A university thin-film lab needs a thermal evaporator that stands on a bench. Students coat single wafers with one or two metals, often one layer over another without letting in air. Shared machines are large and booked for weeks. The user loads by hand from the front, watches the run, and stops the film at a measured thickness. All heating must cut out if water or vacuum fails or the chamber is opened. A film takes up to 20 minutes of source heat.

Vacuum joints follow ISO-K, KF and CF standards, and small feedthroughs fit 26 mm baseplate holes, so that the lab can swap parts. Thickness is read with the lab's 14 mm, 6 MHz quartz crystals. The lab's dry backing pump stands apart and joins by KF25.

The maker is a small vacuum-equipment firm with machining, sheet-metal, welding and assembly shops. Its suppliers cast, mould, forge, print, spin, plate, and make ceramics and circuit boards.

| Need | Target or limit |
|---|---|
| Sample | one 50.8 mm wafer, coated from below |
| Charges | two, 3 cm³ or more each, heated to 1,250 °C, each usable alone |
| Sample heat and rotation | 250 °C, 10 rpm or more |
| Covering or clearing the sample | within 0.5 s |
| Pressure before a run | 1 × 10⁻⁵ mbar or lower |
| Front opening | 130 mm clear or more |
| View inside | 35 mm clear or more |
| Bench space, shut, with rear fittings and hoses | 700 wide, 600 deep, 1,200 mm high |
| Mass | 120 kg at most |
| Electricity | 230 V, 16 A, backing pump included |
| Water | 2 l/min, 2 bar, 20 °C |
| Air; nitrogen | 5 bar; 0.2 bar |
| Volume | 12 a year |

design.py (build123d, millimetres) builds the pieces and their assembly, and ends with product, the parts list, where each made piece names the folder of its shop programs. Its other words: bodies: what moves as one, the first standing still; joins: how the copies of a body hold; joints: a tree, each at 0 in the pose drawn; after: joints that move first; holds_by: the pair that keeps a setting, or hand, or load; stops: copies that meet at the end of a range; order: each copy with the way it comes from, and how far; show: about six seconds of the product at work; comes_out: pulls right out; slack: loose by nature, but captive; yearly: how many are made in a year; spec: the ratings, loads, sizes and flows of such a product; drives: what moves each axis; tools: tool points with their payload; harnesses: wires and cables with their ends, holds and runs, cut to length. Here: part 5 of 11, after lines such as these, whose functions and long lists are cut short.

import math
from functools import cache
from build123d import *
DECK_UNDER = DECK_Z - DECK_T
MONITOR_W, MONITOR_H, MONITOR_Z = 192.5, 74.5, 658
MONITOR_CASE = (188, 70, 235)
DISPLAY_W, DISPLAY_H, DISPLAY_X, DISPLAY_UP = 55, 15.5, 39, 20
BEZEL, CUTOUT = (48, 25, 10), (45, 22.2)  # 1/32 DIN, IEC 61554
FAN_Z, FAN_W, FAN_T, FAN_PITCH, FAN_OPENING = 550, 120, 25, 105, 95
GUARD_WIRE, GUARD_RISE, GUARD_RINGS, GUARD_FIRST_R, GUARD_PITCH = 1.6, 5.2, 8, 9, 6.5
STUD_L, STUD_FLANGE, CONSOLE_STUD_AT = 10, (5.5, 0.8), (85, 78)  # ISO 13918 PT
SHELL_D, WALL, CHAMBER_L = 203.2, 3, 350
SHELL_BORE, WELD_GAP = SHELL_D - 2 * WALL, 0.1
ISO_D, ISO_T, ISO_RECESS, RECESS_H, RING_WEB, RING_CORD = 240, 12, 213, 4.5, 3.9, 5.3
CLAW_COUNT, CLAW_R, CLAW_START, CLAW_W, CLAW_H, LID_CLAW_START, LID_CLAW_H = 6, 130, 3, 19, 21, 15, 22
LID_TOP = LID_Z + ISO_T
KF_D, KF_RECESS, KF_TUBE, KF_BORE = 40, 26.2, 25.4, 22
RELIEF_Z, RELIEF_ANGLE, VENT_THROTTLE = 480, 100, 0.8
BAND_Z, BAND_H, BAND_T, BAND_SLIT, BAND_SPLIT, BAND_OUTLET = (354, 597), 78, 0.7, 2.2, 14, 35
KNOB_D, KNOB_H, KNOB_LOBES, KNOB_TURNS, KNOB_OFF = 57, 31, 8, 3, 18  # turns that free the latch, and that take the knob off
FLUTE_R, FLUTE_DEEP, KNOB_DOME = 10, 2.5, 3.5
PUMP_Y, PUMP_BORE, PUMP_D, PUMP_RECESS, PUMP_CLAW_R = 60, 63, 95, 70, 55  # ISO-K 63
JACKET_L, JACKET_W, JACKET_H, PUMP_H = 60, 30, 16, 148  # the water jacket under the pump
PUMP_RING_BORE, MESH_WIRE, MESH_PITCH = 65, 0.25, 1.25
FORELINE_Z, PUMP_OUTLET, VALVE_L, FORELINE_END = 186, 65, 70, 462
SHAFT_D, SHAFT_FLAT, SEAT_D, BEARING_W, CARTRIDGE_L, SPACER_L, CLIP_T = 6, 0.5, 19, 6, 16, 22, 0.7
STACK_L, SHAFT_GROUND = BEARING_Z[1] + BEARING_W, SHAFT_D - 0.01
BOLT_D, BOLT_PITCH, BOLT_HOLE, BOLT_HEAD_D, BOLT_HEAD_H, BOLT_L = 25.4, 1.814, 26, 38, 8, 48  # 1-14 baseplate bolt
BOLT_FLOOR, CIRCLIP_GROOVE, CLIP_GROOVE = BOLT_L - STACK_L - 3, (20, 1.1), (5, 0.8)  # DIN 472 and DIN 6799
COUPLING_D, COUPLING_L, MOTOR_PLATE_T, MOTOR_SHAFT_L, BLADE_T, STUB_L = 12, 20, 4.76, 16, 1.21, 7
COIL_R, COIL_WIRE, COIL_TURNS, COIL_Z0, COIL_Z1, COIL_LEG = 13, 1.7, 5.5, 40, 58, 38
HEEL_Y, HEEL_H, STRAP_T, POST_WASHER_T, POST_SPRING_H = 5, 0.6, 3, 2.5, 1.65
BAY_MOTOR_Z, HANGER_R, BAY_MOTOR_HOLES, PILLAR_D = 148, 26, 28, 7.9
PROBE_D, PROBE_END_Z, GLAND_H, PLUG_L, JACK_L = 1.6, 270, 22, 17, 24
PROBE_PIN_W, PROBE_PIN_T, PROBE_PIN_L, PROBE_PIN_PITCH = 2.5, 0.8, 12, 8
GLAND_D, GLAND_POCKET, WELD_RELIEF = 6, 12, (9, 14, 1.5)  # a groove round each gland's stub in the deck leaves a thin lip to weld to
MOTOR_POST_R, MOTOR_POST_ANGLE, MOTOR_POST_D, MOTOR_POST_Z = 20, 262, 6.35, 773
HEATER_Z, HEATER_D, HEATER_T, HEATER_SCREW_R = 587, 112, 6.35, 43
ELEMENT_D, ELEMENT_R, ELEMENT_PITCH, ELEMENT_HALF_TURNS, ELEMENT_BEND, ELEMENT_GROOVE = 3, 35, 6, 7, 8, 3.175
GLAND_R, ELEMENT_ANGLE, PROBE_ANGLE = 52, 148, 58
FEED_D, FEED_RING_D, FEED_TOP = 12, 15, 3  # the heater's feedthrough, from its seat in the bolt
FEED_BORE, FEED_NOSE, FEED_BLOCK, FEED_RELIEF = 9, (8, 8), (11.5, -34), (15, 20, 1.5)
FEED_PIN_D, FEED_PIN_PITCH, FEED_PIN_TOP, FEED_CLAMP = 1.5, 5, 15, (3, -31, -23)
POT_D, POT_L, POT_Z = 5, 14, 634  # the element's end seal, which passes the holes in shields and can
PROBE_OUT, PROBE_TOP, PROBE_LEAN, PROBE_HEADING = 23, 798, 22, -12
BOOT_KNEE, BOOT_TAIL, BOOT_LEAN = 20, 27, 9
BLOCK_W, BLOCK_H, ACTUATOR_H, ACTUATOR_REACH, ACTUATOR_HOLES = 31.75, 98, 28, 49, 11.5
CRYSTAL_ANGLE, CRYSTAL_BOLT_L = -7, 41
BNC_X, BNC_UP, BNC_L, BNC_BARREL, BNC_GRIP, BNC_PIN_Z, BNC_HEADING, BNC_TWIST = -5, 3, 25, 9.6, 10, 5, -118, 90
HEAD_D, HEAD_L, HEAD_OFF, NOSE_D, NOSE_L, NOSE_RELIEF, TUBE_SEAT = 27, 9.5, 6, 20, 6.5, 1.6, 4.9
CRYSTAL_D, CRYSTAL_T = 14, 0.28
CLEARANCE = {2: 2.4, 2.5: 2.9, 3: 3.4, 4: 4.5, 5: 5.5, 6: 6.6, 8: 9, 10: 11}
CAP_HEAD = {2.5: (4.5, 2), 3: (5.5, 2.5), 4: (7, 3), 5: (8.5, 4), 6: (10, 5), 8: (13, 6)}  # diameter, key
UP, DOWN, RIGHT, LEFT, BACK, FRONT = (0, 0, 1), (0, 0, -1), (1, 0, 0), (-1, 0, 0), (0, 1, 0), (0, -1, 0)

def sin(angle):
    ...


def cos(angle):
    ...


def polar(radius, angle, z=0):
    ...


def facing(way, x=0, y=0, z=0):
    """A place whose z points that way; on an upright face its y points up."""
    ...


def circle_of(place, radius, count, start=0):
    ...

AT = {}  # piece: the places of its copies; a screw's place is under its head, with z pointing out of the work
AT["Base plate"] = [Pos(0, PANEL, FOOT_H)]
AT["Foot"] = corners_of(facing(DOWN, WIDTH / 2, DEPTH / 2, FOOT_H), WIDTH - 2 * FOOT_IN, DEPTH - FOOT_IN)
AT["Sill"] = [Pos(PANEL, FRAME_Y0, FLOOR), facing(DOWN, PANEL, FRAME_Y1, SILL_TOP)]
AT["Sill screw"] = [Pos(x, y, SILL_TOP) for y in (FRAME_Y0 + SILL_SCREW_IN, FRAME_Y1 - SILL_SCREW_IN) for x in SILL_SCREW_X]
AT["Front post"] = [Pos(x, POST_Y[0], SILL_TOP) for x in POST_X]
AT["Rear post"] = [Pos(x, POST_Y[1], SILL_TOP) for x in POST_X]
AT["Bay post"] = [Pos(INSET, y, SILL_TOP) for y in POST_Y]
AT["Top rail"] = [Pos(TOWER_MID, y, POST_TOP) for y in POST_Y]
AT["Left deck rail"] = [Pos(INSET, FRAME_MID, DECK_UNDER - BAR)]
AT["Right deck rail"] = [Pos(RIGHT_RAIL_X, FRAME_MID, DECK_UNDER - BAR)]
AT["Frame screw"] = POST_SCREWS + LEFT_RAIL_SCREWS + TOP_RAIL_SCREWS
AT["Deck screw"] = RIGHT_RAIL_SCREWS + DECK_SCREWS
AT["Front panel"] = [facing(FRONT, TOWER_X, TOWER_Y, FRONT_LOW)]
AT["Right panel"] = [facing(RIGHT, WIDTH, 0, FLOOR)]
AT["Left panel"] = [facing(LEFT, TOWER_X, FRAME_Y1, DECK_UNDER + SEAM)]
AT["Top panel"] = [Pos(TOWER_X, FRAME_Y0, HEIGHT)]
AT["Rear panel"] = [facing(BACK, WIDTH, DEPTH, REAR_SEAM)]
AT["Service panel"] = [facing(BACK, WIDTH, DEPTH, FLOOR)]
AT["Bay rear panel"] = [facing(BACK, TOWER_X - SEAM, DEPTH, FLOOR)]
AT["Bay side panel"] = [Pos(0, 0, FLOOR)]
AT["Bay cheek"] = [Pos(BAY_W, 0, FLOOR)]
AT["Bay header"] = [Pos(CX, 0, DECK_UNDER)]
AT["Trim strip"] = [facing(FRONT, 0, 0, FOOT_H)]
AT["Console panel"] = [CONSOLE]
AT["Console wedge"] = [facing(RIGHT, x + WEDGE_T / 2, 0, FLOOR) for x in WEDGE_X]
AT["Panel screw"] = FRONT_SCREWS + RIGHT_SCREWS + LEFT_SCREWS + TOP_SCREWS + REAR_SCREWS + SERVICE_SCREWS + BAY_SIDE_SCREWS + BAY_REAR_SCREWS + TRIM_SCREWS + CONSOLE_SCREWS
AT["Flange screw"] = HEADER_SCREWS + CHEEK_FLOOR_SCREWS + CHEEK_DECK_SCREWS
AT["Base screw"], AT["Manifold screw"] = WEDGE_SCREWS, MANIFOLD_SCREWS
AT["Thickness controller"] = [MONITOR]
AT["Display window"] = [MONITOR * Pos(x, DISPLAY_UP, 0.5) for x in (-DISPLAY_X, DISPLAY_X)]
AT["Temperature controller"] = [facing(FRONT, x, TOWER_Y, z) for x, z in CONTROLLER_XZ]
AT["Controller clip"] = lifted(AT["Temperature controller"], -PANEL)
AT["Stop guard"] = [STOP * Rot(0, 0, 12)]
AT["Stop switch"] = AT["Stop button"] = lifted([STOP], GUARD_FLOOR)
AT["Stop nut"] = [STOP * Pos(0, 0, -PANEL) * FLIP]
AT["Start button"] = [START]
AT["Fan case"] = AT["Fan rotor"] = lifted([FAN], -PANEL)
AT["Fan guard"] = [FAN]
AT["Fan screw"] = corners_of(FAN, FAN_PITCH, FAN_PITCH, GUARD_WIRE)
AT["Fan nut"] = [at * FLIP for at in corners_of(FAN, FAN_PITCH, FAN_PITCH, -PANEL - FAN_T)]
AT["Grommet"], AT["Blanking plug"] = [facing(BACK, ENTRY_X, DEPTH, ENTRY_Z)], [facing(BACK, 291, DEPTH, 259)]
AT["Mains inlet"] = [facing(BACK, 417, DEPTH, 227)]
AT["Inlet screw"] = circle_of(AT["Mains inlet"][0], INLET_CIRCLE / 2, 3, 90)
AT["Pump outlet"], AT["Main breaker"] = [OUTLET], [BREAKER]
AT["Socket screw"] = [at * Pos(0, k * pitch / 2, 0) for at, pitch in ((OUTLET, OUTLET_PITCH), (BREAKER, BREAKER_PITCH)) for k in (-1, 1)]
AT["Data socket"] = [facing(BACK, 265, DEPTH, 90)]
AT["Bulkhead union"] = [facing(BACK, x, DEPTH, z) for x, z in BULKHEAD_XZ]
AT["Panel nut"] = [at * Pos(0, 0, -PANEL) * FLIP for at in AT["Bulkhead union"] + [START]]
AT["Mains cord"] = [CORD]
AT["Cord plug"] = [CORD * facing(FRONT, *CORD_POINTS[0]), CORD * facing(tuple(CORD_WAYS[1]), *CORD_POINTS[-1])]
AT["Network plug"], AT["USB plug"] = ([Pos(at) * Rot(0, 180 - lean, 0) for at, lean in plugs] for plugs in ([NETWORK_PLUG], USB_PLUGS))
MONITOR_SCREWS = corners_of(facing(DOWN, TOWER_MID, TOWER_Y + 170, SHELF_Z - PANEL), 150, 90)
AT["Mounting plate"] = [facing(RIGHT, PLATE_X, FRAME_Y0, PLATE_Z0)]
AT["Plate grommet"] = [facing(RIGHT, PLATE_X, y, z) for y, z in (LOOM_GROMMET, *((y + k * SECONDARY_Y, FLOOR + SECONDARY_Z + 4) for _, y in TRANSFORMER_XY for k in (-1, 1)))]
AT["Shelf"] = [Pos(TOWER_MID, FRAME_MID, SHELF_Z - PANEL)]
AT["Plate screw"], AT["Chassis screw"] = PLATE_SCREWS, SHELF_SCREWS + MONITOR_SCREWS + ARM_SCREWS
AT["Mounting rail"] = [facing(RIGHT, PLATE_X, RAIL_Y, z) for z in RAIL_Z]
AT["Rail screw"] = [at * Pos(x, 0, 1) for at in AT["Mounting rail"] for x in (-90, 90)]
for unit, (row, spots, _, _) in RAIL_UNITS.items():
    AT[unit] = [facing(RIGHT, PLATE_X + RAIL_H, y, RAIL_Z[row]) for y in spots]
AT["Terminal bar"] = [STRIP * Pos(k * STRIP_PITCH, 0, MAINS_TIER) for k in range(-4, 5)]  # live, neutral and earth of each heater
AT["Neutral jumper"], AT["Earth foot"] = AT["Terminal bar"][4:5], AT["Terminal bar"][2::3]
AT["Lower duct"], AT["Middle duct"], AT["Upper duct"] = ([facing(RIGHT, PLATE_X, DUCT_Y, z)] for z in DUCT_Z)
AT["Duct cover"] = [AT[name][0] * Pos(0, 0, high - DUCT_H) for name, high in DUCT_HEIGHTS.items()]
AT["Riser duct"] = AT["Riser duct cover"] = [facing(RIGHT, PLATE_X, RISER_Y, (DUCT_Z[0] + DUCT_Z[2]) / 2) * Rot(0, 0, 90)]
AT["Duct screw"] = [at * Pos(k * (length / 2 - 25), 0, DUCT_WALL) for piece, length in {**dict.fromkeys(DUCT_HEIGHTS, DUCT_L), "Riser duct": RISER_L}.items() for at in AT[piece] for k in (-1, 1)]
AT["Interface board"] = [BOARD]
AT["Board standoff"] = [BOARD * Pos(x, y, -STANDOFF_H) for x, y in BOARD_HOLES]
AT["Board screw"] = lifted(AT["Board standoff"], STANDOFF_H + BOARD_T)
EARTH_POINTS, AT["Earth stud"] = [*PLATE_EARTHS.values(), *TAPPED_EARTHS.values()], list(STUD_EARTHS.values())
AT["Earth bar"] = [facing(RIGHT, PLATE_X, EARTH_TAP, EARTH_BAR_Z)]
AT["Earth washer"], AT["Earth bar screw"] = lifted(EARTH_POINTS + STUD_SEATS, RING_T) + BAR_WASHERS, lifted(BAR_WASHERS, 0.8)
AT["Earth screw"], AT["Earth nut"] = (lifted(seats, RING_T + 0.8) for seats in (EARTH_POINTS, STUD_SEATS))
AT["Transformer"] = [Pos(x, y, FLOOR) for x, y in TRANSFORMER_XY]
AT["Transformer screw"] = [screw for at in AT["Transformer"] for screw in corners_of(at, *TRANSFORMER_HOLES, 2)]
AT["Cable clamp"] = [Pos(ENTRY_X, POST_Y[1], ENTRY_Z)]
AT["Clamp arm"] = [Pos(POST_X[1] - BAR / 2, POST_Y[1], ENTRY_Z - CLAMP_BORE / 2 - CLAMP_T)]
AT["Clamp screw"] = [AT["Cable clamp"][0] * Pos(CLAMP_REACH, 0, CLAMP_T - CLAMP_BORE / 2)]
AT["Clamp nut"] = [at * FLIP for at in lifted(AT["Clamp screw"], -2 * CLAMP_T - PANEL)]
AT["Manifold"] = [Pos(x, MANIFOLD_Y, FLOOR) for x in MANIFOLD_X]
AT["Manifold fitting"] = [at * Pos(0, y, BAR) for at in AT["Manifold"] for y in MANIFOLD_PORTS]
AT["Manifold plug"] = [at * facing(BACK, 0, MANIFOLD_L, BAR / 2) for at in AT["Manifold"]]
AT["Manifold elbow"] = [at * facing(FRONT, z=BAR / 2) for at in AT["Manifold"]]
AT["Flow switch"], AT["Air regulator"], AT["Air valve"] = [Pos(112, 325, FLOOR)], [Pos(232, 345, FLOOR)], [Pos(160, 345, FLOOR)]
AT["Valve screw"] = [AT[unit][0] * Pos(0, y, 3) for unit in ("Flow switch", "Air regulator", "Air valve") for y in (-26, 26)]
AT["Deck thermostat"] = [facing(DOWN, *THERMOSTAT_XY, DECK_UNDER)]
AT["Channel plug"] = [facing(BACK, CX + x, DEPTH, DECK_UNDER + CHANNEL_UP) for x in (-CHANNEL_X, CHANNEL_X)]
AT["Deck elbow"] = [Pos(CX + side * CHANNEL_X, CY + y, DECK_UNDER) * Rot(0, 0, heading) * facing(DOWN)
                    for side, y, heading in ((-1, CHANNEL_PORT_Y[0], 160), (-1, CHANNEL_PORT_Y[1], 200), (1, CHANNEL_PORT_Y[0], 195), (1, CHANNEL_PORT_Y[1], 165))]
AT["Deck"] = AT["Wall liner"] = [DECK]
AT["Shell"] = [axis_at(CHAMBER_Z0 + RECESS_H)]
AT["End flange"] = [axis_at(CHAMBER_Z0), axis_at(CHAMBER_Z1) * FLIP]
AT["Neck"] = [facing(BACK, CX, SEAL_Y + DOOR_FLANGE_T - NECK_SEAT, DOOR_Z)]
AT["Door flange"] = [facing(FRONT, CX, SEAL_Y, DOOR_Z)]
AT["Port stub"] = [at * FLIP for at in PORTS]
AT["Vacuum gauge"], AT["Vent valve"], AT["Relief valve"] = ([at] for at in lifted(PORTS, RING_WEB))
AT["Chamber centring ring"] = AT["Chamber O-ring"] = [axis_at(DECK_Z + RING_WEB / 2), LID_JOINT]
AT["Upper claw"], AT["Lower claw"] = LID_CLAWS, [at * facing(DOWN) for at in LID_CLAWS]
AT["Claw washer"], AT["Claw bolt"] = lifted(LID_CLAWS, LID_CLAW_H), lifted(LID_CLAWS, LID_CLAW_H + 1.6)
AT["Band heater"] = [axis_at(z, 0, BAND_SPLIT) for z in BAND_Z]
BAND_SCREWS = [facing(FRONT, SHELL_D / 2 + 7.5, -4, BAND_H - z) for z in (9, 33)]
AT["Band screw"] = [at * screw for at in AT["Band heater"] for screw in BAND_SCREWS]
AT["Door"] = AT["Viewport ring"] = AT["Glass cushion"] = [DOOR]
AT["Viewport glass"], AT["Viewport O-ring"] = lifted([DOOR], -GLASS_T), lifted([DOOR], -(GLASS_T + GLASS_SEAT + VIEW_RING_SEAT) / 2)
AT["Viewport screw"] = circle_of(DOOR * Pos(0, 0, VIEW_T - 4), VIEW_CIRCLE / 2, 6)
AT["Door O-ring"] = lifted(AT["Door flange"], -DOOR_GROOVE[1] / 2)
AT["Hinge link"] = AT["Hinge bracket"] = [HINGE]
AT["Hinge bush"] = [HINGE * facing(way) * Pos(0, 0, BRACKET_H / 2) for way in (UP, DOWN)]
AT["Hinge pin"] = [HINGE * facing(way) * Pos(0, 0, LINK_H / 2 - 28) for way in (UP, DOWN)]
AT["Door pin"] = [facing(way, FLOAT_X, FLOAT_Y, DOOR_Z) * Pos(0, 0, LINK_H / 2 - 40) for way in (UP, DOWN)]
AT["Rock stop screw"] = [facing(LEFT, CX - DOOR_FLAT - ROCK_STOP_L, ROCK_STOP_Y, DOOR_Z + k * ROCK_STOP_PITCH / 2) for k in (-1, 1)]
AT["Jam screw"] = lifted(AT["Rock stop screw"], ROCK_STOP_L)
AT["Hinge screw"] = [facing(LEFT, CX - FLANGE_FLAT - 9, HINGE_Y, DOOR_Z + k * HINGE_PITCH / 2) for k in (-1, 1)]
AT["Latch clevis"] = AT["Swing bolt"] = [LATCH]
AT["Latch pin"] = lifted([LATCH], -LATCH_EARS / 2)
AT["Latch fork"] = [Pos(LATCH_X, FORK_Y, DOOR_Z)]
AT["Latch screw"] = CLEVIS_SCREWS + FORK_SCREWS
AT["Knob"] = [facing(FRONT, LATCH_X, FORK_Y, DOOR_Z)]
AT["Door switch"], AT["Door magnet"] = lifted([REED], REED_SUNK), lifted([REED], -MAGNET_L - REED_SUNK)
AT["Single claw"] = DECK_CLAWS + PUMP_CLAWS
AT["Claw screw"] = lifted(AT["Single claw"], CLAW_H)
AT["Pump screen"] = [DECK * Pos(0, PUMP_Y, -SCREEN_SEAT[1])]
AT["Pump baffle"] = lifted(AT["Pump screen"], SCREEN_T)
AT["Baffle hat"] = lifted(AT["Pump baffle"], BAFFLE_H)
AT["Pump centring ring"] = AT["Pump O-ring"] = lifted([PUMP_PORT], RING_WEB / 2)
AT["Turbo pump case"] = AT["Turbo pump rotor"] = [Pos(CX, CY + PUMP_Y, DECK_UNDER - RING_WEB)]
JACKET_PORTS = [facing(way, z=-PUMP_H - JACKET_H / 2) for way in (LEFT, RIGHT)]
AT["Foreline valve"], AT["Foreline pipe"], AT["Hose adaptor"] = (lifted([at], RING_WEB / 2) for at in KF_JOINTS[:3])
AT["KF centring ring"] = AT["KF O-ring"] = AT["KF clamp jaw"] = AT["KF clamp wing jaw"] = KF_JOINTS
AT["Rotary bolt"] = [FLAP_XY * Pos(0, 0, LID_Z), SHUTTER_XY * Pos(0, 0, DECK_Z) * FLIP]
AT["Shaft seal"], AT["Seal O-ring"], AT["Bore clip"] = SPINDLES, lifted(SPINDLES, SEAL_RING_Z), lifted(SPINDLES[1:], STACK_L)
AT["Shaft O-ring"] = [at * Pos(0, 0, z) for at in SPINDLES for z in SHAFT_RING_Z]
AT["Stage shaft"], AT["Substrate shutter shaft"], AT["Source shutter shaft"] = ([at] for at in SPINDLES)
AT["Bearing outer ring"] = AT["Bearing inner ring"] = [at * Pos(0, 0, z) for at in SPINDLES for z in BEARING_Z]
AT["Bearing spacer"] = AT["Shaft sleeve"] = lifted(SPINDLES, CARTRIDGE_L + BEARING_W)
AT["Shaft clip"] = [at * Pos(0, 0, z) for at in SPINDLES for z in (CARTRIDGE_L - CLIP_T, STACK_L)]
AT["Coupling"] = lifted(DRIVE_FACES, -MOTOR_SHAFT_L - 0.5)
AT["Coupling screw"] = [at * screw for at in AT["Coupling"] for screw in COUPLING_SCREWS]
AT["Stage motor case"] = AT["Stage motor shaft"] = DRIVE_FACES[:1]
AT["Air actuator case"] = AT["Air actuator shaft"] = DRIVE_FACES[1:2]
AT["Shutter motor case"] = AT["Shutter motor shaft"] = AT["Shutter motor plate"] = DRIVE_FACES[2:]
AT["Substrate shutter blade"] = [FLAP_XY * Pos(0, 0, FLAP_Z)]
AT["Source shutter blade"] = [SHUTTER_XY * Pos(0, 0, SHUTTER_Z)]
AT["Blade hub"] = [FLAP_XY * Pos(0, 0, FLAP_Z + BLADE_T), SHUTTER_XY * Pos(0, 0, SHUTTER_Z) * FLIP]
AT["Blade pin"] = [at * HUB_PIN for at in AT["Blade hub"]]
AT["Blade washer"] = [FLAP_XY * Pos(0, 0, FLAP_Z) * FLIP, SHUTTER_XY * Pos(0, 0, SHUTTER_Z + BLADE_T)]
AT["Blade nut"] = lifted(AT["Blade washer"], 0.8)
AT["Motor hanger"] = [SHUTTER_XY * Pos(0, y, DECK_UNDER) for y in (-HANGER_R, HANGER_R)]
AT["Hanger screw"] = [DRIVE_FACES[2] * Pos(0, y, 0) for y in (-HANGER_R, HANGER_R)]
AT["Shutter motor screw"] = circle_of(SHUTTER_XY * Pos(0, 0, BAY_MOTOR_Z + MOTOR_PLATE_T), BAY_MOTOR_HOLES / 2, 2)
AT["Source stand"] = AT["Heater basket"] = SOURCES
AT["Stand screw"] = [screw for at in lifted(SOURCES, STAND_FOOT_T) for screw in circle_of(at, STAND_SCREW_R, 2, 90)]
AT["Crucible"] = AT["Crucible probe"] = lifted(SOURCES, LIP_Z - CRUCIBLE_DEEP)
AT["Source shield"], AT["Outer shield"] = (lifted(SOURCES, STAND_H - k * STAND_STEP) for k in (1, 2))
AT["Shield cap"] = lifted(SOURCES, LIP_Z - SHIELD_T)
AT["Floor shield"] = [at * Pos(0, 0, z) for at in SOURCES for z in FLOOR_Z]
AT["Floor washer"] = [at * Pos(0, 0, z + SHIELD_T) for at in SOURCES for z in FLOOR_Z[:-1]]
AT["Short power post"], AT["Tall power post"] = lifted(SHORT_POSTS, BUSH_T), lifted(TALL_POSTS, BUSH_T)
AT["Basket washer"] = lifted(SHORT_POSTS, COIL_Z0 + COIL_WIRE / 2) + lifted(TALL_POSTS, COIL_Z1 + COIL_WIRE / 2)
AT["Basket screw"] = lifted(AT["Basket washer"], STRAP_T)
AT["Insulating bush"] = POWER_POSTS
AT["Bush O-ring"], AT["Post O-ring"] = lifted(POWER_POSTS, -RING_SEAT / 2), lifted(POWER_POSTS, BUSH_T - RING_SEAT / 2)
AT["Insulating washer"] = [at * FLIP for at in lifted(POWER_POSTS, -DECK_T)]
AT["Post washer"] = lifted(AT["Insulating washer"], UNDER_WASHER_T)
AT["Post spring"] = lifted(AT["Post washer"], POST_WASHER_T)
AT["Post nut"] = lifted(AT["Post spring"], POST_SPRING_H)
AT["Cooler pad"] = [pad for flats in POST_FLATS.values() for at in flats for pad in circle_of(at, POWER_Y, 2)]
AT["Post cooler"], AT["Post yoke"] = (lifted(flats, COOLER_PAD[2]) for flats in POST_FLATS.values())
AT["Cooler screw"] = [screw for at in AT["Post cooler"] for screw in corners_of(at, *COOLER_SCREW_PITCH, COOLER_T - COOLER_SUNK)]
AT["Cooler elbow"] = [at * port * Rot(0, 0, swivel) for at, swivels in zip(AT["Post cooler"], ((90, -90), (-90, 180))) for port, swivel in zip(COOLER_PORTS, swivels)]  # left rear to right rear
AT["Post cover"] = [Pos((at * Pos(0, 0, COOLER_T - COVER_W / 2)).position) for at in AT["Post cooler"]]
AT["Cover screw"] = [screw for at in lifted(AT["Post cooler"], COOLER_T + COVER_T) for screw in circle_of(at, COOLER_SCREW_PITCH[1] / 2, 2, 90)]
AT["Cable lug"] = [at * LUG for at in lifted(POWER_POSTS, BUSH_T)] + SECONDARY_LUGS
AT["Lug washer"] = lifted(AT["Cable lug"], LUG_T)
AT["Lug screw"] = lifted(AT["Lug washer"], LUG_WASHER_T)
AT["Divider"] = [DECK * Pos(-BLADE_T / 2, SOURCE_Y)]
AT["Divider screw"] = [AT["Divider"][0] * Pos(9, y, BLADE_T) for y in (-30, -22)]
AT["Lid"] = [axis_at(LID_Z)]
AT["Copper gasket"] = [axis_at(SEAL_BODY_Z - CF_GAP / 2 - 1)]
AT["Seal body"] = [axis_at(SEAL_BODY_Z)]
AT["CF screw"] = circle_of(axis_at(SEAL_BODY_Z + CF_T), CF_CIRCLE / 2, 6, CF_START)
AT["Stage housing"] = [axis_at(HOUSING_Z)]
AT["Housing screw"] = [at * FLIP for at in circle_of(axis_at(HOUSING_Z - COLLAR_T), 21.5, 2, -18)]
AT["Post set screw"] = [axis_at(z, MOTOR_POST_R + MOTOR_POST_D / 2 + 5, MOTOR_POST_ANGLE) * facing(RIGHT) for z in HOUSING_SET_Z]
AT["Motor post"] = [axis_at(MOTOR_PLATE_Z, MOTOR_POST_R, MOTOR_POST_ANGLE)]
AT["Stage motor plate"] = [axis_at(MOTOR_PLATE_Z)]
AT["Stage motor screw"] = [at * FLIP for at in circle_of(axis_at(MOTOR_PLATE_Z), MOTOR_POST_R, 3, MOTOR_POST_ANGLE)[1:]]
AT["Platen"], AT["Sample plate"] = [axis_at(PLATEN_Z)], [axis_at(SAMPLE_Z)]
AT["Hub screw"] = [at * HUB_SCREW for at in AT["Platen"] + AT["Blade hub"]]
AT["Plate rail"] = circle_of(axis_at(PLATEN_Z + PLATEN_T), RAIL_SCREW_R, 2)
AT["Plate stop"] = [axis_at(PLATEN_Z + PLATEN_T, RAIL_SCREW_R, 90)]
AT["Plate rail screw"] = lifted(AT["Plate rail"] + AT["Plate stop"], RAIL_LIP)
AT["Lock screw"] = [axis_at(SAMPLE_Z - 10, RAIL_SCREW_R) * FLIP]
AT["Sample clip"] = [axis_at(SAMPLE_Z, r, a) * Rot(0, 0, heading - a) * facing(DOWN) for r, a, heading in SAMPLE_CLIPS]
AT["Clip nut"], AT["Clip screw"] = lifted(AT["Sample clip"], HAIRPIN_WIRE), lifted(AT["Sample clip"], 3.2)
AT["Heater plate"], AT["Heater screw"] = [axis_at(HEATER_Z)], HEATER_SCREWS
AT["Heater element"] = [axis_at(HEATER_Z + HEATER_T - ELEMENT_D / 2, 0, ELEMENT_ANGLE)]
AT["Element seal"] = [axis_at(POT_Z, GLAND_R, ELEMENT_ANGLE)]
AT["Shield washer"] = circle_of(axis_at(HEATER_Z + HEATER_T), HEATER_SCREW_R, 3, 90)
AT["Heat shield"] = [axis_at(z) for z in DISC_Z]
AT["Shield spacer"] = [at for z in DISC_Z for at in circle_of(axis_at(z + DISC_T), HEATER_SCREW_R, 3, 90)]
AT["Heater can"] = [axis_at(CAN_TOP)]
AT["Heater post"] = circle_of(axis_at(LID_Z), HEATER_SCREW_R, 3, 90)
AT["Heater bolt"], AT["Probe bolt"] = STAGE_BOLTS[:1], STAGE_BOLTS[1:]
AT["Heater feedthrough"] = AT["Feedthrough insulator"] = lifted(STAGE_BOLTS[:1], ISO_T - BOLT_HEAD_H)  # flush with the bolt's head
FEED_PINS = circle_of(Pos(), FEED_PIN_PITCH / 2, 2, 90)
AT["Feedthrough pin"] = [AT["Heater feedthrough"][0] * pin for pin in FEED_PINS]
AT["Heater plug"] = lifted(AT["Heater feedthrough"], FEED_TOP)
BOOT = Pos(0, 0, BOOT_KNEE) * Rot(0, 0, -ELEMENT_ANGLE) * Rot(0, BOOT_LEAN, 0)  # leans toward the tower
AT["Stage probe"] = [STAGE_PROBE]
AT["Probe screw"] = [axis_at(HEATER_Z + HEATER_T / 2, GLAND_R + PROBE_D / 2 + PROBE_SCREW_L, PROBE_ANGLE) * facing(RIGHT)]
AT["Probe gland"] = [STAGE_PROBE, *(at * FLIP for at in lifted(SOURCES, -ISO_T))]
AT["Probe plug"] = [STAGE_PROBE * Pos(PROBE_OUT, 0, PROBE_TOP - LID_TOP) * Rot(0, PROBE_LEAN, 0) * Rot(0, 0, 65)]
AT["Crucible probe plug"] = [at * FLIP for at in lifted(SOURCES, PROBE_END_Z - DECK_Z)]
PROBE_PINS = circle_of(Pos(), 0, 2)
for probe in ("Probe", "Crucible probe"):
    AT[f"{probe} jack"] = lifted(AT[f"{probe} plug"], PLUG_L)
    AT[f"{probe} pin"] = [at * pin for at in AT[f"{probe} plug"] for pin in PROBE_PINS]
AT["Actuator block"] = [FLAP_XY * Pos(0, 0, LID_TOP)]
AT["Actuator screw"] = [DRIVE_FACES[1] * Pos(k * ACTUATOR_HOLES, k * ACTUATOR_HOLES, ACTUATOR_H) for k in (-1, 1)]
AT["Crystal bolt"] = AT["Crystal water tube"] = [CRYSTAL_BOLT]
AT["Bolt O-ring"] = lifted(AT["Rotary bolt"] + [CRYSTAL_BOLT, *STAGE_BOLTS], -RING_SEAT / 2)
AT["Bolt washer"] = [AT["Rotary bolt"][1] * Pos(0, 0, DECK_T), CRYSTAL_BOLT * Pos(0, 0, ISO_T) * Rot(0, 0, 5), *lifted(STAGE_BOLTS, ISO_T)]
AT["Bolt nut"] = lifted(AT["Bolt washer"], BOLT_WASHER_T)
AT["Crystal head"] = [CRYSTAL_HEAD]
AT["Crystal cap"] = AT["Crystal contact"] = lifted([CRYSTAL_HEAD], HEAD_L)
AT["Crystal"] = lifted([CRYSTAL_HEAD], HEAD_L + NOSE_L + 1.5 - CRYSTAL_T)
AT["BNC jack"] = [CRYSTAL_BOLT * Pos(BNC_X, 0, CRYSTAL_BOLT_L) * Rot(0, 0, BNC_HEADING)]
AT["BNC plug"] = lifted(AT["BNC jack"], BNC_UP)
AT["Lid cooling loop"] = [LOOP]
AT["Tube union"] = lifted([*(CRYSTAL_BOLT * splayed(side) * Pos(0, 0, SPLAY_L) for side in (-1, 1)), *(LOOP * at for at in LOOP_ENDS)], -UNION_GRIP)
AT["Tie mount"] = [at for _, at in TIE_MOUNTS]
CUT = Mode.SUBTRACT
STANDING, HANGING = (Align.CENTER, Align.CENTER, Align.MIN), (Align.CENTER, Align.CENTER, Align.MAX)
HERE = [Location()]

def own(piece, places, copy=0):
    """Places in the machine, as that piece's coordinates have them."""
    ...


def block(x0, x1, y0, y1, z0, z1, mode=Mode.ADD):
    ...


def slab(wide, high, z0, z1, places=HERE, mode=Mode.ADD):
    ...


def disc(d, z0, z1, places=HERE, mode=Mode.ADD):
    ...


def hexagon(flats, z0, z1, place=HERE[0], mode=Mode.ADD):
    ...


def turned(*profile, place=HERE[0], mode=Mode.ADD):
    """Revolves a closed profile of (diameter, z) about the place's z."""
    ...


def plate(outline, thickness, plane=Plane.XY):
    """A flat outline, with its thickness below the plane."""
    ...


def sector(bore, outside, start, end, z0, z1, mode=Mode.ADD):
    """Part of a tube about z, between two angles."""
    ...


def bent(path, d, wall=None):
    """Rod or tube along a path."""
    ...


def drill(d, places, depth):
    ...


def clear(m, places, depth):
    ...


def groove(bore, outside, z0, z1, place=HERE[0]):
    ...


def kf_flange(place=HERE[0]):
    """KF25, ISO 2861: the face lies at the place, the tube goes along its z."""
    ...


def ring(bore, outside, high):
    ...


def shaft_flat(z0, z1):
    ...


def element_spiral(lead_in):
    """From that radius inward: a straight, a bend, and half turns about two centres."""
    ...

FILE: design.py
# ---------------------------------------------------------------- standard parts


def shank(m, length):
    tip = min(0.12 * m, 0.6)
    return (0, -length), (m - 2 * tip, -length), (m, tip - length)


@cache
def cap_screw(m, length):  # ISO 4762
    head, key = CAP_HEAD[m]
    with BuildPart() as piece:
        turned(*shank(m, length), (m, 0), (head, 0), (head, 0.9 * m), (0.9 * head, m), (0, m))
        hexagon(key, 0.45 * m, m, mode=CUT)
    return piece.part


@cache
def vented_screw(m, length):
    with BuildPart() as piece:
        add(cap_screw(m, length))
        Hole(0.4)
    return piece.part


@cache
def knurled_screw(m, length):
    with BuildPart() as piece:
        add(cap_screw(m, length))
        slab(0.3, 0.3, 0, 0.8 * m, [at * Rot(0, 0, 45) for at in circle_of(HERE[0], CAP_HEAD[m][0] / 2, 6 * m, 5)], CUT)
    return piece.part


@cache
def sunk_screw(m, length):  # ISO 10642
    with BuildPart() as piece:
        turned(*shank(m, length), (m, -0.62 * m), (2.24 * m, 0), (0, 0))
        hexagon(m / 2 + 0.5, -0.44 * m, 0, mode=CUT)
    return piece.part


@cache
def pan_screw(m, length):  # ISO 7045
    head, high = {2: (4, 1.6), 3: (5.6, 2.4), 4: (8, 3.1)}[m]
    with BuildPart() as piece:
        turned(*shank(m, length), (m, 0), (head, 0), (head, 0.45 * high), (0.88 * head, 0.8 * high), (0.6 * head, high), (0, high))
        slab(0.5 * head, 0.12 * head, 0.4 * high, high, circle_of(HERE[0], 0, 4)[:2], CUT)
    return piece.part


@cache
def set_screw(m, length):  # ISO 4026
    with BuildPart() as piece:
        turned(*shank(m, length), (m, 0), (0, 0))
        hexagon(m / 2, -0.39 * length, 0, mode=CUT)
    return piece.part


def chamfered_hexagon(flats, high):
    corner, edge = flats / cos(30) + 0.01, 0.06 * flats
    hexagon(flats, 0, high)
    turned((0, 0), (flats - 0.02, 0), (corner, edge), (corner, high - edge), (flats - 0.02, high), (0, high), mode=Mode.INTERSECT)


@cache
def hex_bolt(m, length, flats, high):  # ISO 4017
    with BuildPart() as piece:
        chamfered_hexagon(flats, high)
        turned(*shank(m, length), (m, 0), (0, 0))
    return piece.part


@cache
def nut(m, flats, high):
    with BuildPart() as piece:
        chamfered_hexagon(flats, high)
        Hole(m / 2)
    return piece.part


@cache
def make_lock_nut():  # ISO 10511 M4
    with BuildPart() as piece:
        chamfered_hexagon(7, 3.2)
        turned((0, 3.2), (6.6, 3.2), (5.6, 5), (0, 5))
        Hole(2)
    return piece.part


washer = cache(ring)


@cache
def make_lock_washer():  # DIN 6798 A
    with BuildPart() as piece:
        disc(8, 0, 0.8)
        Hole(4.3 / 2)
        slab(2, 0.3, 0, 0.8, circle_of(HERE[0], 4, 11), CUT)
    return piece.part


@cache
def make_post_spring():  # DIN 2093, 2 high when free; here it presses with 3 kN
    with BuildPart() as piece:
        turned((23, 0), (23, 1.5), (12.2, POST_SPRING_H), (12.2, POST_SPRING_H - 1.5))
    return piece.part


@cache
def make_earth_stud():
    d, high = STUD_FLANGE
    with BuildPart() as piece:
        turned((0, 0), (d, 0), (d, high), (4, high), (4, STUD_L - 0.5), (3, STUD_L), (0, STUD_L))
    return piece.part


@cache
def dowel(d, length):  # ISO 2338
    with BuildPart() as piece:
        Cylinder(d / 2, length, align=STANDING)
        chamfer(piece.edges().filter_by(GeomType.CIRCLE), min(0.1 * d, 0.6))
    return piece.part


@cache
def plain_disc(d, high):
    with BuildPart() as piece:
        disc(d, 0, high)
    return piece.part


@cache
def o_ring(bore, cord):
    with BuildPart() as piece:
        Torus((bore + cord) / 2, cord / 2)
    return piece.part


@cache
def centring_ring(lips, bore, web):
    high = RING_WEB / 2
    with BuildPart() as piece:
        turned((bore, -high - 2), (lips, -high - 2), (lips, -high), (web, -high), (web, high), (lips, high), (lips, high + 2), (bore, high + 2))
    return piece.part


@cache
def make_pump_centring_ring():
    reach, count = PUMP_RING_BORE / 2 + 1, int(PUMP_RING_BORE / MESH_PITCH) - 1
    with BuildPart() as piece:
        add(centring_ring(PUMP_RECESS - 0.3, PUMP_RING_BORE, 72))
        for angle, z in ((0, 0.01), (90, -0.01 - MESH_WIRE)):
            with BuildSketch(Plane(Rot(0, 0, angle)).offset(z)):
                with GridLocations(MESH_PITCH, 0, count, 1):
                    Rectangle(MESH_WIRE, 2 * reach)
                Circle(reach, mode=Mode.INTERSECT)
            extrude(amount=MESH_WIRE)
    return piece.part


@cache
def make_shaft_clip():  # DIN 6799
    with BuildPart() as piece:
        turned((5, 0), (11, 0), (11, CLIP_T), (5, CLIP_T))
        block(0, 6, -2.1, 2.1, 0, CLIP_T, CUT)
    return piece.part


@cache
def make_bearing_outer_ring():  # 626
    with BuildPart() as piece:
        turned((10.4, 0.3), (15.6, 0.3), (15.6, 0), (SEAT_D, 0), (SEAT_D, BEARING_W), (15.6, BEARING_W), (15.6, BEARING_W - 0.3), (10.4, BEARING_W - 0.3))
    return piece.part


@cache
def make_bore_clip():  # DIN 472
    with BuildPart() as piece:
        with BuildSketch():
            Circle(CIRCLIP_GROOVE[0] / 2)
            with Locations((0.5, 0)):
                Circle(8.3, mode=CUT)
            with PolarLocations(8, 2, -25, 100):
                Circle(1.9)
                Circle(1, mode=CUT)
            Rectangle(12, 3, align=(Align.MIN, Align.CENTER), mode=CUT)
        extrude(amount=1)
    return piece.part


@cache
def make_hinge_bush():
    with BuildPart() as piece:
        turned((6.05, -9), (8, -9), (8, 0), (12, 0), (12, 1), (6.05, 1))
    return piece.part


# ---------------------------------------------------------------- bought vacuum parts


def claw(back, top, hole, heel=0.0):
    """An ISO-K claw about its screw: the flange lies toward -x, with its back face at z = back."""
    with BuildPart() as piece:
        plate([(-7, 0), (12.5, 0), (12.5, top), (-14.9, top), (-14.9, back - 2), (-13, back - 2), (-13, back + 0.3), (-7, back + 0.3)], CLAW_W, Plane.XZ.offset(CLAW_W / 2))
        if heel:
            block(-7, 8, -CLAW_W, CLAW_W, 0, heel, CUT)
        Hole(hole / 2)
    return piece.part


@cache
def make_single_claw():
    return claw(RING_WEB + ISO_T, CLAW_H, CLEARANCE[8])


@cache
def make_upper_claw():
    return claw(RING_WEB / 2 + ISO_T, LID_CLAW_H, CLEARANCE[8], 1.2)


@cache
def make_lower_claw():
    return claw(RING_WEB / 2 + ISO_T, LID_CLAW_H, 8, 1.2)


def kf_jaw(side):
    """Half a KF25 clamp, on that side of x = 0: hinge lug below, screw lug above."""
    root, bore = 44.5, 29
    flank = [(d, RING_WEB / 2 + 3 + (KF_D - d) / 2 * math.tan(math.radians(15))) for d in (bore, root)]
    turned((bore, -8), (52, -8), (55, -5), (55, 5), (52, 8), (bore, 8), *flank, *((d, -z) for d, z in flank[::-1]))
    block(side * 0.5, -side * 30, -30, 30, -8, 8, CUT)
    block(0, side * 8, -37, -25, -5, 5)
    block(side * 1.5, side * 9, 25, 40, -6, 6)


@cache
def make_kf_clamp_jaw():
    with BuildPart() as piece:
        kf_jaw(-1)
        disc(5, -9, 0, [facing(RIGHT, 0, 34)], CUT)
    return piece.part


@cache
def make_kf_clamp_wing_jaw():
    screw = facing(RIGHT, 0, 34)
    with BuildPart() as piece:
        kf_jaw(1)
        turned((0, -9), (5, -9), (5, 9), (11, 9), (9, 20), (0, 20), place=screw)
        plate([(17, 31), (27, 21), (32, 24), (23, 34), (32, 44), (27, 47), (17, 37)], 3, Plane.XY.offset(1.5))
    return piece.part


@cache
def make_turbo_pump_case():
    outlet = facing(FRONT, 0, PUMP_OUTLET, FORELINE_Z - DECK_UNDER + RING_WEB)
    with BuildPart() as piece:
        turned((PUMP_RECESS, 0), (PUMP_D, 0), (PUMP_D, -ISO_T), (76, -ISO_T), (76, -40), (90, -47), (90, 3 - PUMP_H), (84, -PUMP_H), (0, -PUMP_H), (0, -60), (10.1, -60), (10.1, -30), (66, -30), (66, -RECESS_H), (PUMP_RECESS, -RECESS_H))
        groove(PUMP_D - 15, PUMP_D - 5, -ISO_T, 2 - ISO_T)
        for z in range(-100, -55, 8):  # cooling ribs
            groove(80, 90, z, z + 4)
        slab(23, 50, -145, -75, [Rot(0, 0, 135) * Pos(46.5, 0)])  # drive unit
        slab(JACKET_L, JACKET_W, -PUMP_H - JACKET_H, -PUMP_H)
        push_in_ports(JACKET_PORTS, JACKET_L / 2)
        disc(5, -JACKET_L / 2, JACKET_L / 2, JACKET_PORTS[:1], CUT)
        disc(KF_TUBE, 8, 25, [outlet])
        kf_flange(outlet)
        disc(KF_BORE, 0, PUMP_OUTLET - 10, [outlet], CUT)
        disc(14, outlet.position.Z, -30, [Pos(0, 22)], CUT)
    return piece.part


def impeller(hub, d, high, count, thick):
    """A hub that hangs from z = 0, with slanted blades."""
    disc(hub, -high, 0)
    with Locations(*(at * Rot(40, 0, 0) for at in circle_of(Pos(0, 0, -high / 2), (hub + d) / 4 - 1.5, count))):
        Box((d - hub) / 2 + 3, 1.1 * high, thick)


@cache
def make_turbo_pump_rotor():
    with BuildPart() as piece:
        with Locations((0, 0, -10)):
            impeller(32, 63, 6, 16, 0.8)
        turned((0, -16), (32, -16), (32, -29), (10, -29), (10, -60), (0, -60))
    return piece.part


@cache
def make_foreline_valve():
    with BuildPart() as piece:
        kf_flange()
        disc(KF_TUBE, 8, VALVE_L - 8)
        kf_flange(facing(DOWN, z=VALVE_L))
        slab(40, 40, 15, VALVE_L - 15)
        disc(36, 20, 65, [facing(BACK, z=VALVE_L / 2)])
        Hole(KF_BORE / 2)
    return piece.part


@cache
def make_hose_adaptor():
    with BuildPart() as piece:
        kf_flange()
        turned((0, 8), (KF_TUBE, 8), (KF_TUBE, 20), (21, 22), (14, 22), (14, 58), (12, 60), (0, 60))
        hexagon(19, 24, 34)
        hexagon(19, 40, 54)
        Hole(5)
    return piece.part


@cache
def make_vacuum_gauge():
    with BuildPart() as piece:
        kf_flange()
        turned((KF_BORE, 8), (KF_TUBE, 8), (KF_TUBE, 18), (50, 18), (54, 20), (54, 88), (50, 90), (0, 90), (0, 40), (KF_BORE, 40))
    return piece.part


@cache
def make_vent_valve():
    with BuildPart() as piece:
        kf_flange()
        disc(KF_TUBE, 8, 18)
        slab(28, 28, 18, 46)
        block(-11, 11, 14, 44, 18, 46)
        disc(12, 46, 60)
        turned((0, 0), (4, 0), (4, 14), (VENT_THROTTLE, 14), (VENT_THROTTLE, 16), (4, 16), (4, 60), (0, 60), mode=CUT)  # the throttle keeps the rise to 10 mbar/s
    return piece.part


@cache
def make_relief_valve():
    with BuildPart() as piece:
        kf_flange()
        turned((KF_BORE, 8), (KF_TUBE, 8), (KF_TUBE, 18), (32, 18), (32, 46), (28, 48), (0, 48), (0, 20), (KF_BORE, 20))
        drill(8, [at * facing(RIGHT) for at in circle_of(Pos(0, 0, 28), 16, 4)], 8)  # outlets
    return piece.part


@cache
def make_band_heater():
    """A foil heater in a strap of spring stainless: it is sprung open to go round the shell, and drawn tight by two screws."""
    r = SHELL_D / 2
    with BuildPart() as piece:
        disc(SHELL_D + 2 * BAND_T, 0, BAND_H)
        Hole((SHELL_D - 0.04) / 2)
        block(0, SHELL_D, -BAND_SLIT / 2, BAND_SLIT / 2, 0, BAND_H, CUT)
        for side in (-1, 1):
            block(r + 0.5, r + 12, side * BAND_SLIT / 2, side * 4, BAND_H - 42, BAND_H)
        clear(4, BAND_SCREWS, 4)
        drill(4, BAND_SCREWS, 10)
        slab(10, 20, BAND_H / 2 - 10, BAND_H / 2 + 10, circle_of(HERE[0], r + 5.5, 1, BAND_OUTLET))  # lead outlet
    return piece.part


@cache
def make_swing_bolt():  # DIN 444 LB M8 x 45
    with BuildPart() as piece:
        Cylinder(9, 9)
        disc(8, 0, 45, [facing(FRONT)])
        Hole(4.05)
    return piece.part


@cache
def make_knob():
    face, rim = KNOB_D / 2 - FLUTE_DEEP - 0.5, KNOB_H - KNOB_DOME
    with BuildPart() as piece:
        with BuildSketch(Plane.XZ):
            with BuildLine():
                Polyline((0, KNOB_H), (0, 25), (4, 25), (4, 0), (9.5, 0), (10.5, 13), (face, 16), (KNOB_D / 2 + 1, 19), (KNOB_D / 2 + 1, rim - 3), (face, rim))
                TangentArc((0, KNOB_H), (face, rim), tangent=RIGHT)
            make_face()
        revolve(axis=Axis.Z)
        with BuildSketch() as grip:
            Circle(KNOB_D / 2)
            with PolarLocations(KNOB_D / 2 + FLUTE_R - FLUTE_DEEP, KNOB_LOBES):
                Circle(FLUTE_R, mode=CUT)
            fillet(grip.vertices(), 5)
        extrude(amount=KNOB_H + 1, mode=Mode.INTERSECT)
    return piece.part


@cache
def make_heater_basket():
    steps = int(COIL_TURNS * 12)
    turns = [polar(COIL_R, 90 + 30 * k, COIL_Z0 + (COIL_Z1 - COIL_Z0) * k / steps) for k in range(steps + 1)]
    with BuildLine() as path:
        Line((COIL_LEG, COIL_R, COIL_Z0), turns[0])
        Spline(*turns, tangents=(LEFT, RIGHT), tangent_scalars=(1, 1))
        Line(turns[-1], (COIL_LEG, -COIL_R, COIL_Z1))
    with BuildPart() as piece:
        bent(path.wire(), COIL_WIRE)
    return piece.part

@cache
def make_heater_element():  # 580 mm lie in the plate, at 5.5 W/cm2; the riser is its cold end
    top, foot = POT_Z + POT_L - AT["Heater element"][0].position.Z, GLAND_R - ELEMENT_BEND
    with BuildLine() as path:
        riser = Line((GLAND_R, 0, top), (GLAND_R, 0, ELEMENT_BEND))
        TangentArc(riser @ 1, (foot, 0, 0), tangent=DOWN)
        element_spiral(foot)
    with BuildPart() as piece:
        bent(path.wire(), ELEMENT_D)
    return piece.part


@cache
def make_heater_feedthrough():
    body = FEED_D - WELD_GAP
    with BuildPart() as piece:
        turned((FEED_BORE, -ISO_T), (body, -ISO_T), (body, 0), (FEED_RING_D, 0), (FEED_RING_D, 1.5), (10, FEED_TOP), (FEED_BORE, FEED_TOP))
    return piece.part


@cache
def make_feedthrough_pin():  # with a screw clamp at its vacuum end
    d, low, high = FEED_CLAMP
    screw = [facing(RIGHT, z=(low + high) / 2)]
    with BuildPart() as piece:
        turned((0, low), (d, low), (d, high), (FEED_PIN_D, high), (FEED_PIN_D, FEED_PIN_TOP), (0, FEED_PIN_TOP))
        disc(2, 0, 2, screw)
        slab(2, 0.4, 1.6, 2, screw, CUT)
    return piece.part


@cache
def make_feedthrough_insulator():  # it shrouds both clamps
    (nose, top), (block_d, foot), (clamp, low, high) = FEED_NOSE, FEED_BLOCK, FEED_CLAMP
    pins = [at * make_feedthrough_pin() for at in FEED_PINS]
    with BuildPart() as piece:
        turned((0, foot), (block_d, foot), (block_d, high + 2), (FEED_BORE + 1, high + 4), (FEED_BORE + 1, -ISO_T), (FEED_BORE, -ISO_T), (FEED_BORE, FEED_TOP), (nose, FEED_TOP), (nose, top), (0, top))
        add(pins, mode=CUT)
        disc(clamp, foot, low, FEED_PINS, CUT)
        disc(2, 0, block_d, [at * facing(RIGHT, z=(low + high) / 2) for at in FEED_PINS], CUT)
    return piece.part


@cache
def make_heater_plug():
    with BuildPart() as piece:
        turned((0, 0), (10, 0), (11, 1.5), (11, 4), (10, 6), (11, 10), (11, BOOT_KNEE - 1), (10.2, BOOT_KNEE + 1), (0, BOOT_KNEE + 1))
        disc(FEED_NOSE[0], 0, FEED_NOSE[1] - FEED_TOP, mode=CUT)
        disc(FEED_PIN_D, 0, FEED_PIN_TOP - FEED_TOP, FEED_PINS, CUT)
        turned((0, 0), (9.5, 0), (9.5, BOOT_TAIL - 8), (11.5, BOOT_TAIL - 6), (10, BOOT_TAIL), (0, BOOT_TAIL), place=BOOT)
    return piece.part


@cache
def make_probe_gland():
    with BuildPart() as piece:
        disc(GLAND_D, -ISO_T, GLAND_H)
        hexagon(7, 0, 6)
        hexagon(8, 13, GLAND_H - 1)
        Hole(PROBE_D / 2)
    return piece.part


@cache
def make_stage_probe():
    top, lean = Vector(PROBE_OUT, 0, PROBE_TOP - LID_TOP), Vector(sin(PROBE_LEAN), 0, cos(PROBE_LEAN))
    with BuildLine() as path:
        stem = Line((0, 0, HEATER_Z + 0.5 - LID_TOP), (0, 0, GLAND_H + 2))
        Spline(stem @ 1, top - lean * 10, tangents=(UP, lean))
        Line(top - lean * 10, top)
    with BuildPart() as piece:
        bent(path.wire(), PROBE_D)
    return piece.part


@cache
def make_crucible_probe():
    return plain_disc(PROBE_D, PROBE_END_Z - AT["Crucible"][0].position.Z)


def probe_connector(length, screws):
    """Half a miniature thermocouple connector, ASTM E1684."""
    Box(16, 8, length, align=STANDING)
    for x, z in screws:  # slotted heads, sunk in the cover
        head = facing(FRONT, x, -4, z)
        turned((0, 0), (3.8, 0), (3.8, -1.5), (3.2, -1.5), (3.2, -0.6), (2.4, -0.2), (0, -0.2), place=head, mode=CUT)
        slab(3.4, 0.5, -0.9, 0, [head], CUT)


@cache
def make_probe_pin():
    """A blade of thermocouple alloy, with the tail that takes one wire of the probe."""
    inner, outer, tip = (PROBE_PIN_PITCH - PROBE_PIN_W) / 2, (PROBE_PIN_PITCH + PROBE_PIN_W) / 2, PLUG_L + PROBE_PIN_L
    with BuildPart() as piece:
        plate([(0.2, 0), (0.7, 0), (outer, 7), (outer, tip), (inner, tip), (inner, 7)], PROBE_PIN_T, Plane.XZ.offset(PROBE_PIN_T / 2))
    return piece.part


@cache
def make_probe_plug():
    pins = [at * make_probe_pin() for at in PROBE_PINS]
    with BuildPart() as piece:
        probe_connector(PLUG_L, ((-4.5, 4), (4.5, 4)))
        fillet(piece.edges().filter_by(Axis.Y).group_by(Axis.Z)[0], 2)
        disc(3, -4, 4, [facing(FRONT, x, 0, z) for x in (-8.9, 8.9) for z in (6, 9, 12)], CUT)  # finger grips
        turned((PROBE_D, -8), (3, -8), (3, 0), (PROBE_D, 0))
        add(pins, mode=CUT)
    return piece.part


@cache
def make_probe_jack():
    with BuildPart() as piece:
        probe_connector(JACK_L, ((-4.5, 20), (4.5, 20), (0, 6)))
        fillet(piece.edges().filter_by(Axis.Y).group_by(Axis.Z)[-1], 2)
        slab(PROBE_PIN_W, PROBE_PIN_T - 0.04, 0, PROBE_PIN_L + 0.5, circle_of(HERE[0], PROBE_PIN_PITCH / 2, 2), CUT)  # the contacts grip the pins
    return piece.part


@cache
def make_bnc_jack():  # IEC 61169-8
    foot, top = -CRYSTAL_BOLT_L - BOLT_HEAD_H, BNC_UP + BNC_GRIP
    with BuildPart() as piece:
        turned((0, foot), (6, foot), (6, 0), (13, 0), (13, 1.5), (BNC_BARREL, 1.5), (BNC_BARREL, top), (0, top))
        disc(2, -5.6, 5.6, [facing(RIGHT, z=BNC_UP + BNC_PIN_Z)])  # bayonet pins
    return piece.part


@cache
def make_bnc_plug():
    back = BNC_L - 1.5
    with BuildPart() as piece:
        turned((BNC_BARREL, 0), (14.5, 0), (14.5, 2), (12, 2), (12, 8), (14, 8), (14.5, 8.5), (14.5, 13.5), (13.5, 14.5), (11, 14.5), (11, back), (0, back), (0, BNC_GRIP), (BNC_BARREL, BNC_GRIP))
        hexagon(9.4, back, BNC_L)  # clamp nut
        slab(0.6, 0.5, 8, 14.5, circle_of(HERE[0], 7.25, 36), CUT)  # knurl
        slab(1.2, 8, 17, back, circle_of(HERE[0], 5.6, 2, 90), CUT)  # spanner flats
        slab(12.4, 2.2, 0, BNC_PIN_Z + 1.1, [Rot(0, 0, BNC_TWIST)], CUT)  # the pins' way in
        for start in (0, 180):
            sector(BNC_BARREL - 1, 13, start, start + BNC_TWIST, BNC_PIN_Z - 1, BNC_PIN_Z + 1.1, CUT)
        disc(2.4, -7, 7, [facing(RIGHT, z=BNC_PIN_Z + 0.1)], CUT)
    return piece.part


@cache
def make_crystal_contact():
    top = NOSE_L + 1.5 - CRYSTAL_T
    with BuildPart() as piece:
        turned((0, -HEAD_L), (2.9, -HEAD_L), (2.9, 0), (11.9, 0), (11.9, 3), (5, 3), (11.5, top), (10.5, top), (4, 3), (0, 3))
    return piece.part


# ---------------------------------------------------------------- bought drives

STAGE_MOTOR_HOLES = circle_of(facing(DOWN), MOTOR_POST_R, 3, -MOTOR_POST_ANGLE)
SHUTTER_MOTOR_HOLES = circle_of(facing(DOWN), BAY_MOTOR_HOLES / 2, 2)
DRIVE_NOSE = (0, 8), (SHAFT_D + 0.05, 8), (SHAFT_D + 0.05, -3), (12, -3), (12, 0)


@cache
def make_stage_motor_case():
    with BuildPart() as piece:
        turned(*DRIVE_NOSE, (49, 0), (49, 31), (46, 33.5), (38, 33.5), (38, 41), (40, 41), (40, 44), (38, 44), (38, 72), (37, 72), (37, 73), (38, 73), (38, 83), (35, 85), (0, 85))
        drill(4, STAGE_MOTOR_HOLES, 8)
    return piece.part


@cache
def make_shutter_motor_case():
    with BuildPart() as piece:
        turned(*DRIVE_NOSE, (38, 0), (38, 34), (36, 35), (34, 35), (34, 66), (30, 68), (30, 78), (0, 78))
        drill(3, SHUTTER_MOTOR_HOLES, 8)
    return piece.part


@cache
def make_drive_shaft():
    with BuildPart() as piece:
        disc(SHAFT_GROUND, -MOTOR_SHAFT_L, 8)
        shaft_flat(-MOTOR_SHAFT_L, -6)
    return piece.part


@cache
def make_air_actuator_case():
    reach = ACTUATOR_REACH
    with BuildPart() as piece:
        Box(BLOCK_W, BLOCK_W, ACTUATOR_H, align=STANDING)
        for way in (LEFT, RIGHT):  # cylinders, with their push-in fittings
            turned((0, 15), (14, 15), (14, reach - 13), (12, reach - 13), (12, reach - 11), (14, reach - 11), (14, reach - 4), (7, reach - 4), (7, reach), (2, reach), (2, reach - 10), (0, reach - 10), place=facing(way, z=ACTUATOR_H / 2))
        disc(SHAFT_D + 0.05, 0, 8, mode=CUT)
        clear(3, own("Air actuator case", AT["Actuator screw"]), ACTUATOR_H)
    return piece.part


@cache
def make_fan_case():
    with BuildPart() as piece:
        with BuildSketch():
            RectangleRounded(FAN_W, FAN_W, 6)
            Circle(FAN_W / 2 - 2, mode=CUT)
            with GridLocations(FAN_PITCH, FAN_PITCH, 2, 2):
                Circle(CLEARANCE[4] / 2, mode=CUT)
        extrude(amount=-FAN_T)
        slab(FAN_W - 2, 5, -FAN_T, 3 - FAN_T, circle_of(HERE[0], 0, 4)[:2])
        turned((0, -FAN_T), (42, -FAN_T), (42, 3 - FAN_T), (8, 3 - FAN_T), (8, -8), (0, -8))
    return piece.part


@cache
def make_fan_rotor():
    with BuildPart() as piece:
        with Locations((0, 0, -2)):
            impeller(42, FAN_W - 9, 19, 7, 1.5)
        disc(8.1, -FAN_T, -8, mode=CUT)
    return piece.part


@cache
def make_fan_guard():
    """Rings of wire, welded under two vees that end in eyes."""
    wire, eye = GUARD_WIRE, FAN_PITCH / 2 / cos(45)
    foot, top = wire / 2 + 0.1, GUARD_RISE + 1
    leg = ((eye - 3.6, foot), (eye - 7, foot), (eye - 13, top))
    with BuildLine() as path:
        FilletPolyline(*(polar(r, 45, z) for r, z in leg), (0, 2, top), *(polar(r, 135, z) for r, z in leg[::-1]), radius=4)
    with BuildPart() as vee:
        bent(path.wire(), wire - 0.3)
        for angle in (45, 135):
            turned((4.5, 0), (8.5, 0), (8.5, wire), (4.5, wire), place=Pos(polar(eye, angle)))
    with BuildPart() as piece:
        with PolarLocations(0, 2):
            add(vee.part)
        with Locations((0, 0, GUARD_RISE)):
            for k in range(GUARD_RINGS):
                Torus(GUARD_FIRST_R + GUARD_PITCH * k, wire / 2)
    return piece.part


# ---------------------------------------------------------------- bought instruments and electrics


@cache
def make_thickness_controller():
    rows = (-3.5, -16.5)
    with BuildPart() as piece:
        Box(MONITOR_W, MONITOR_H, 1.5, align=STANDING)
        Box(*MONITOR_CASE, align=HANGING)
        slab(DISPLAY_W, DISPLAY_H, 0, 1, own("Thickness controller", AT["Display window"]), CUT)
        slab(16, 10, 0, 3, [Pos(side * x, y) for side in (-1, 1) for x in (20, 39, 58) for y in rows])  # keys
        slab(9, 10, 0, 3, [Pos(0, y) for y in rows])
        slab(11, 18, 0, 3, [Pos(-84, -11)])  # mains rocker
        slab(8, 14, 0, 2.5, [Pos(-84, -11, 2) * Rot(10, 0, 0)])
        disc(3, 0, 2.5, [Pos(x, y) for x, y in ((0, 27), (0, 20), (0, 13), (-84, 23), (-84, 13), (81, 23), (81, 13))])  # lamps
        drill(3, own("Thickness controller", MONITOR_SCREWS), 10)
    return piece.part


@cache
def make_display_window():
    with BuildPart() as piece:
        Box(DISPLAY_W, DISPLAY_H, 1, align=STANDING)
    return piece.part


CONTROLLER_BODY = (CUTOUT[0] - 0.4, CUTOUT[1] - 0.4, 100)
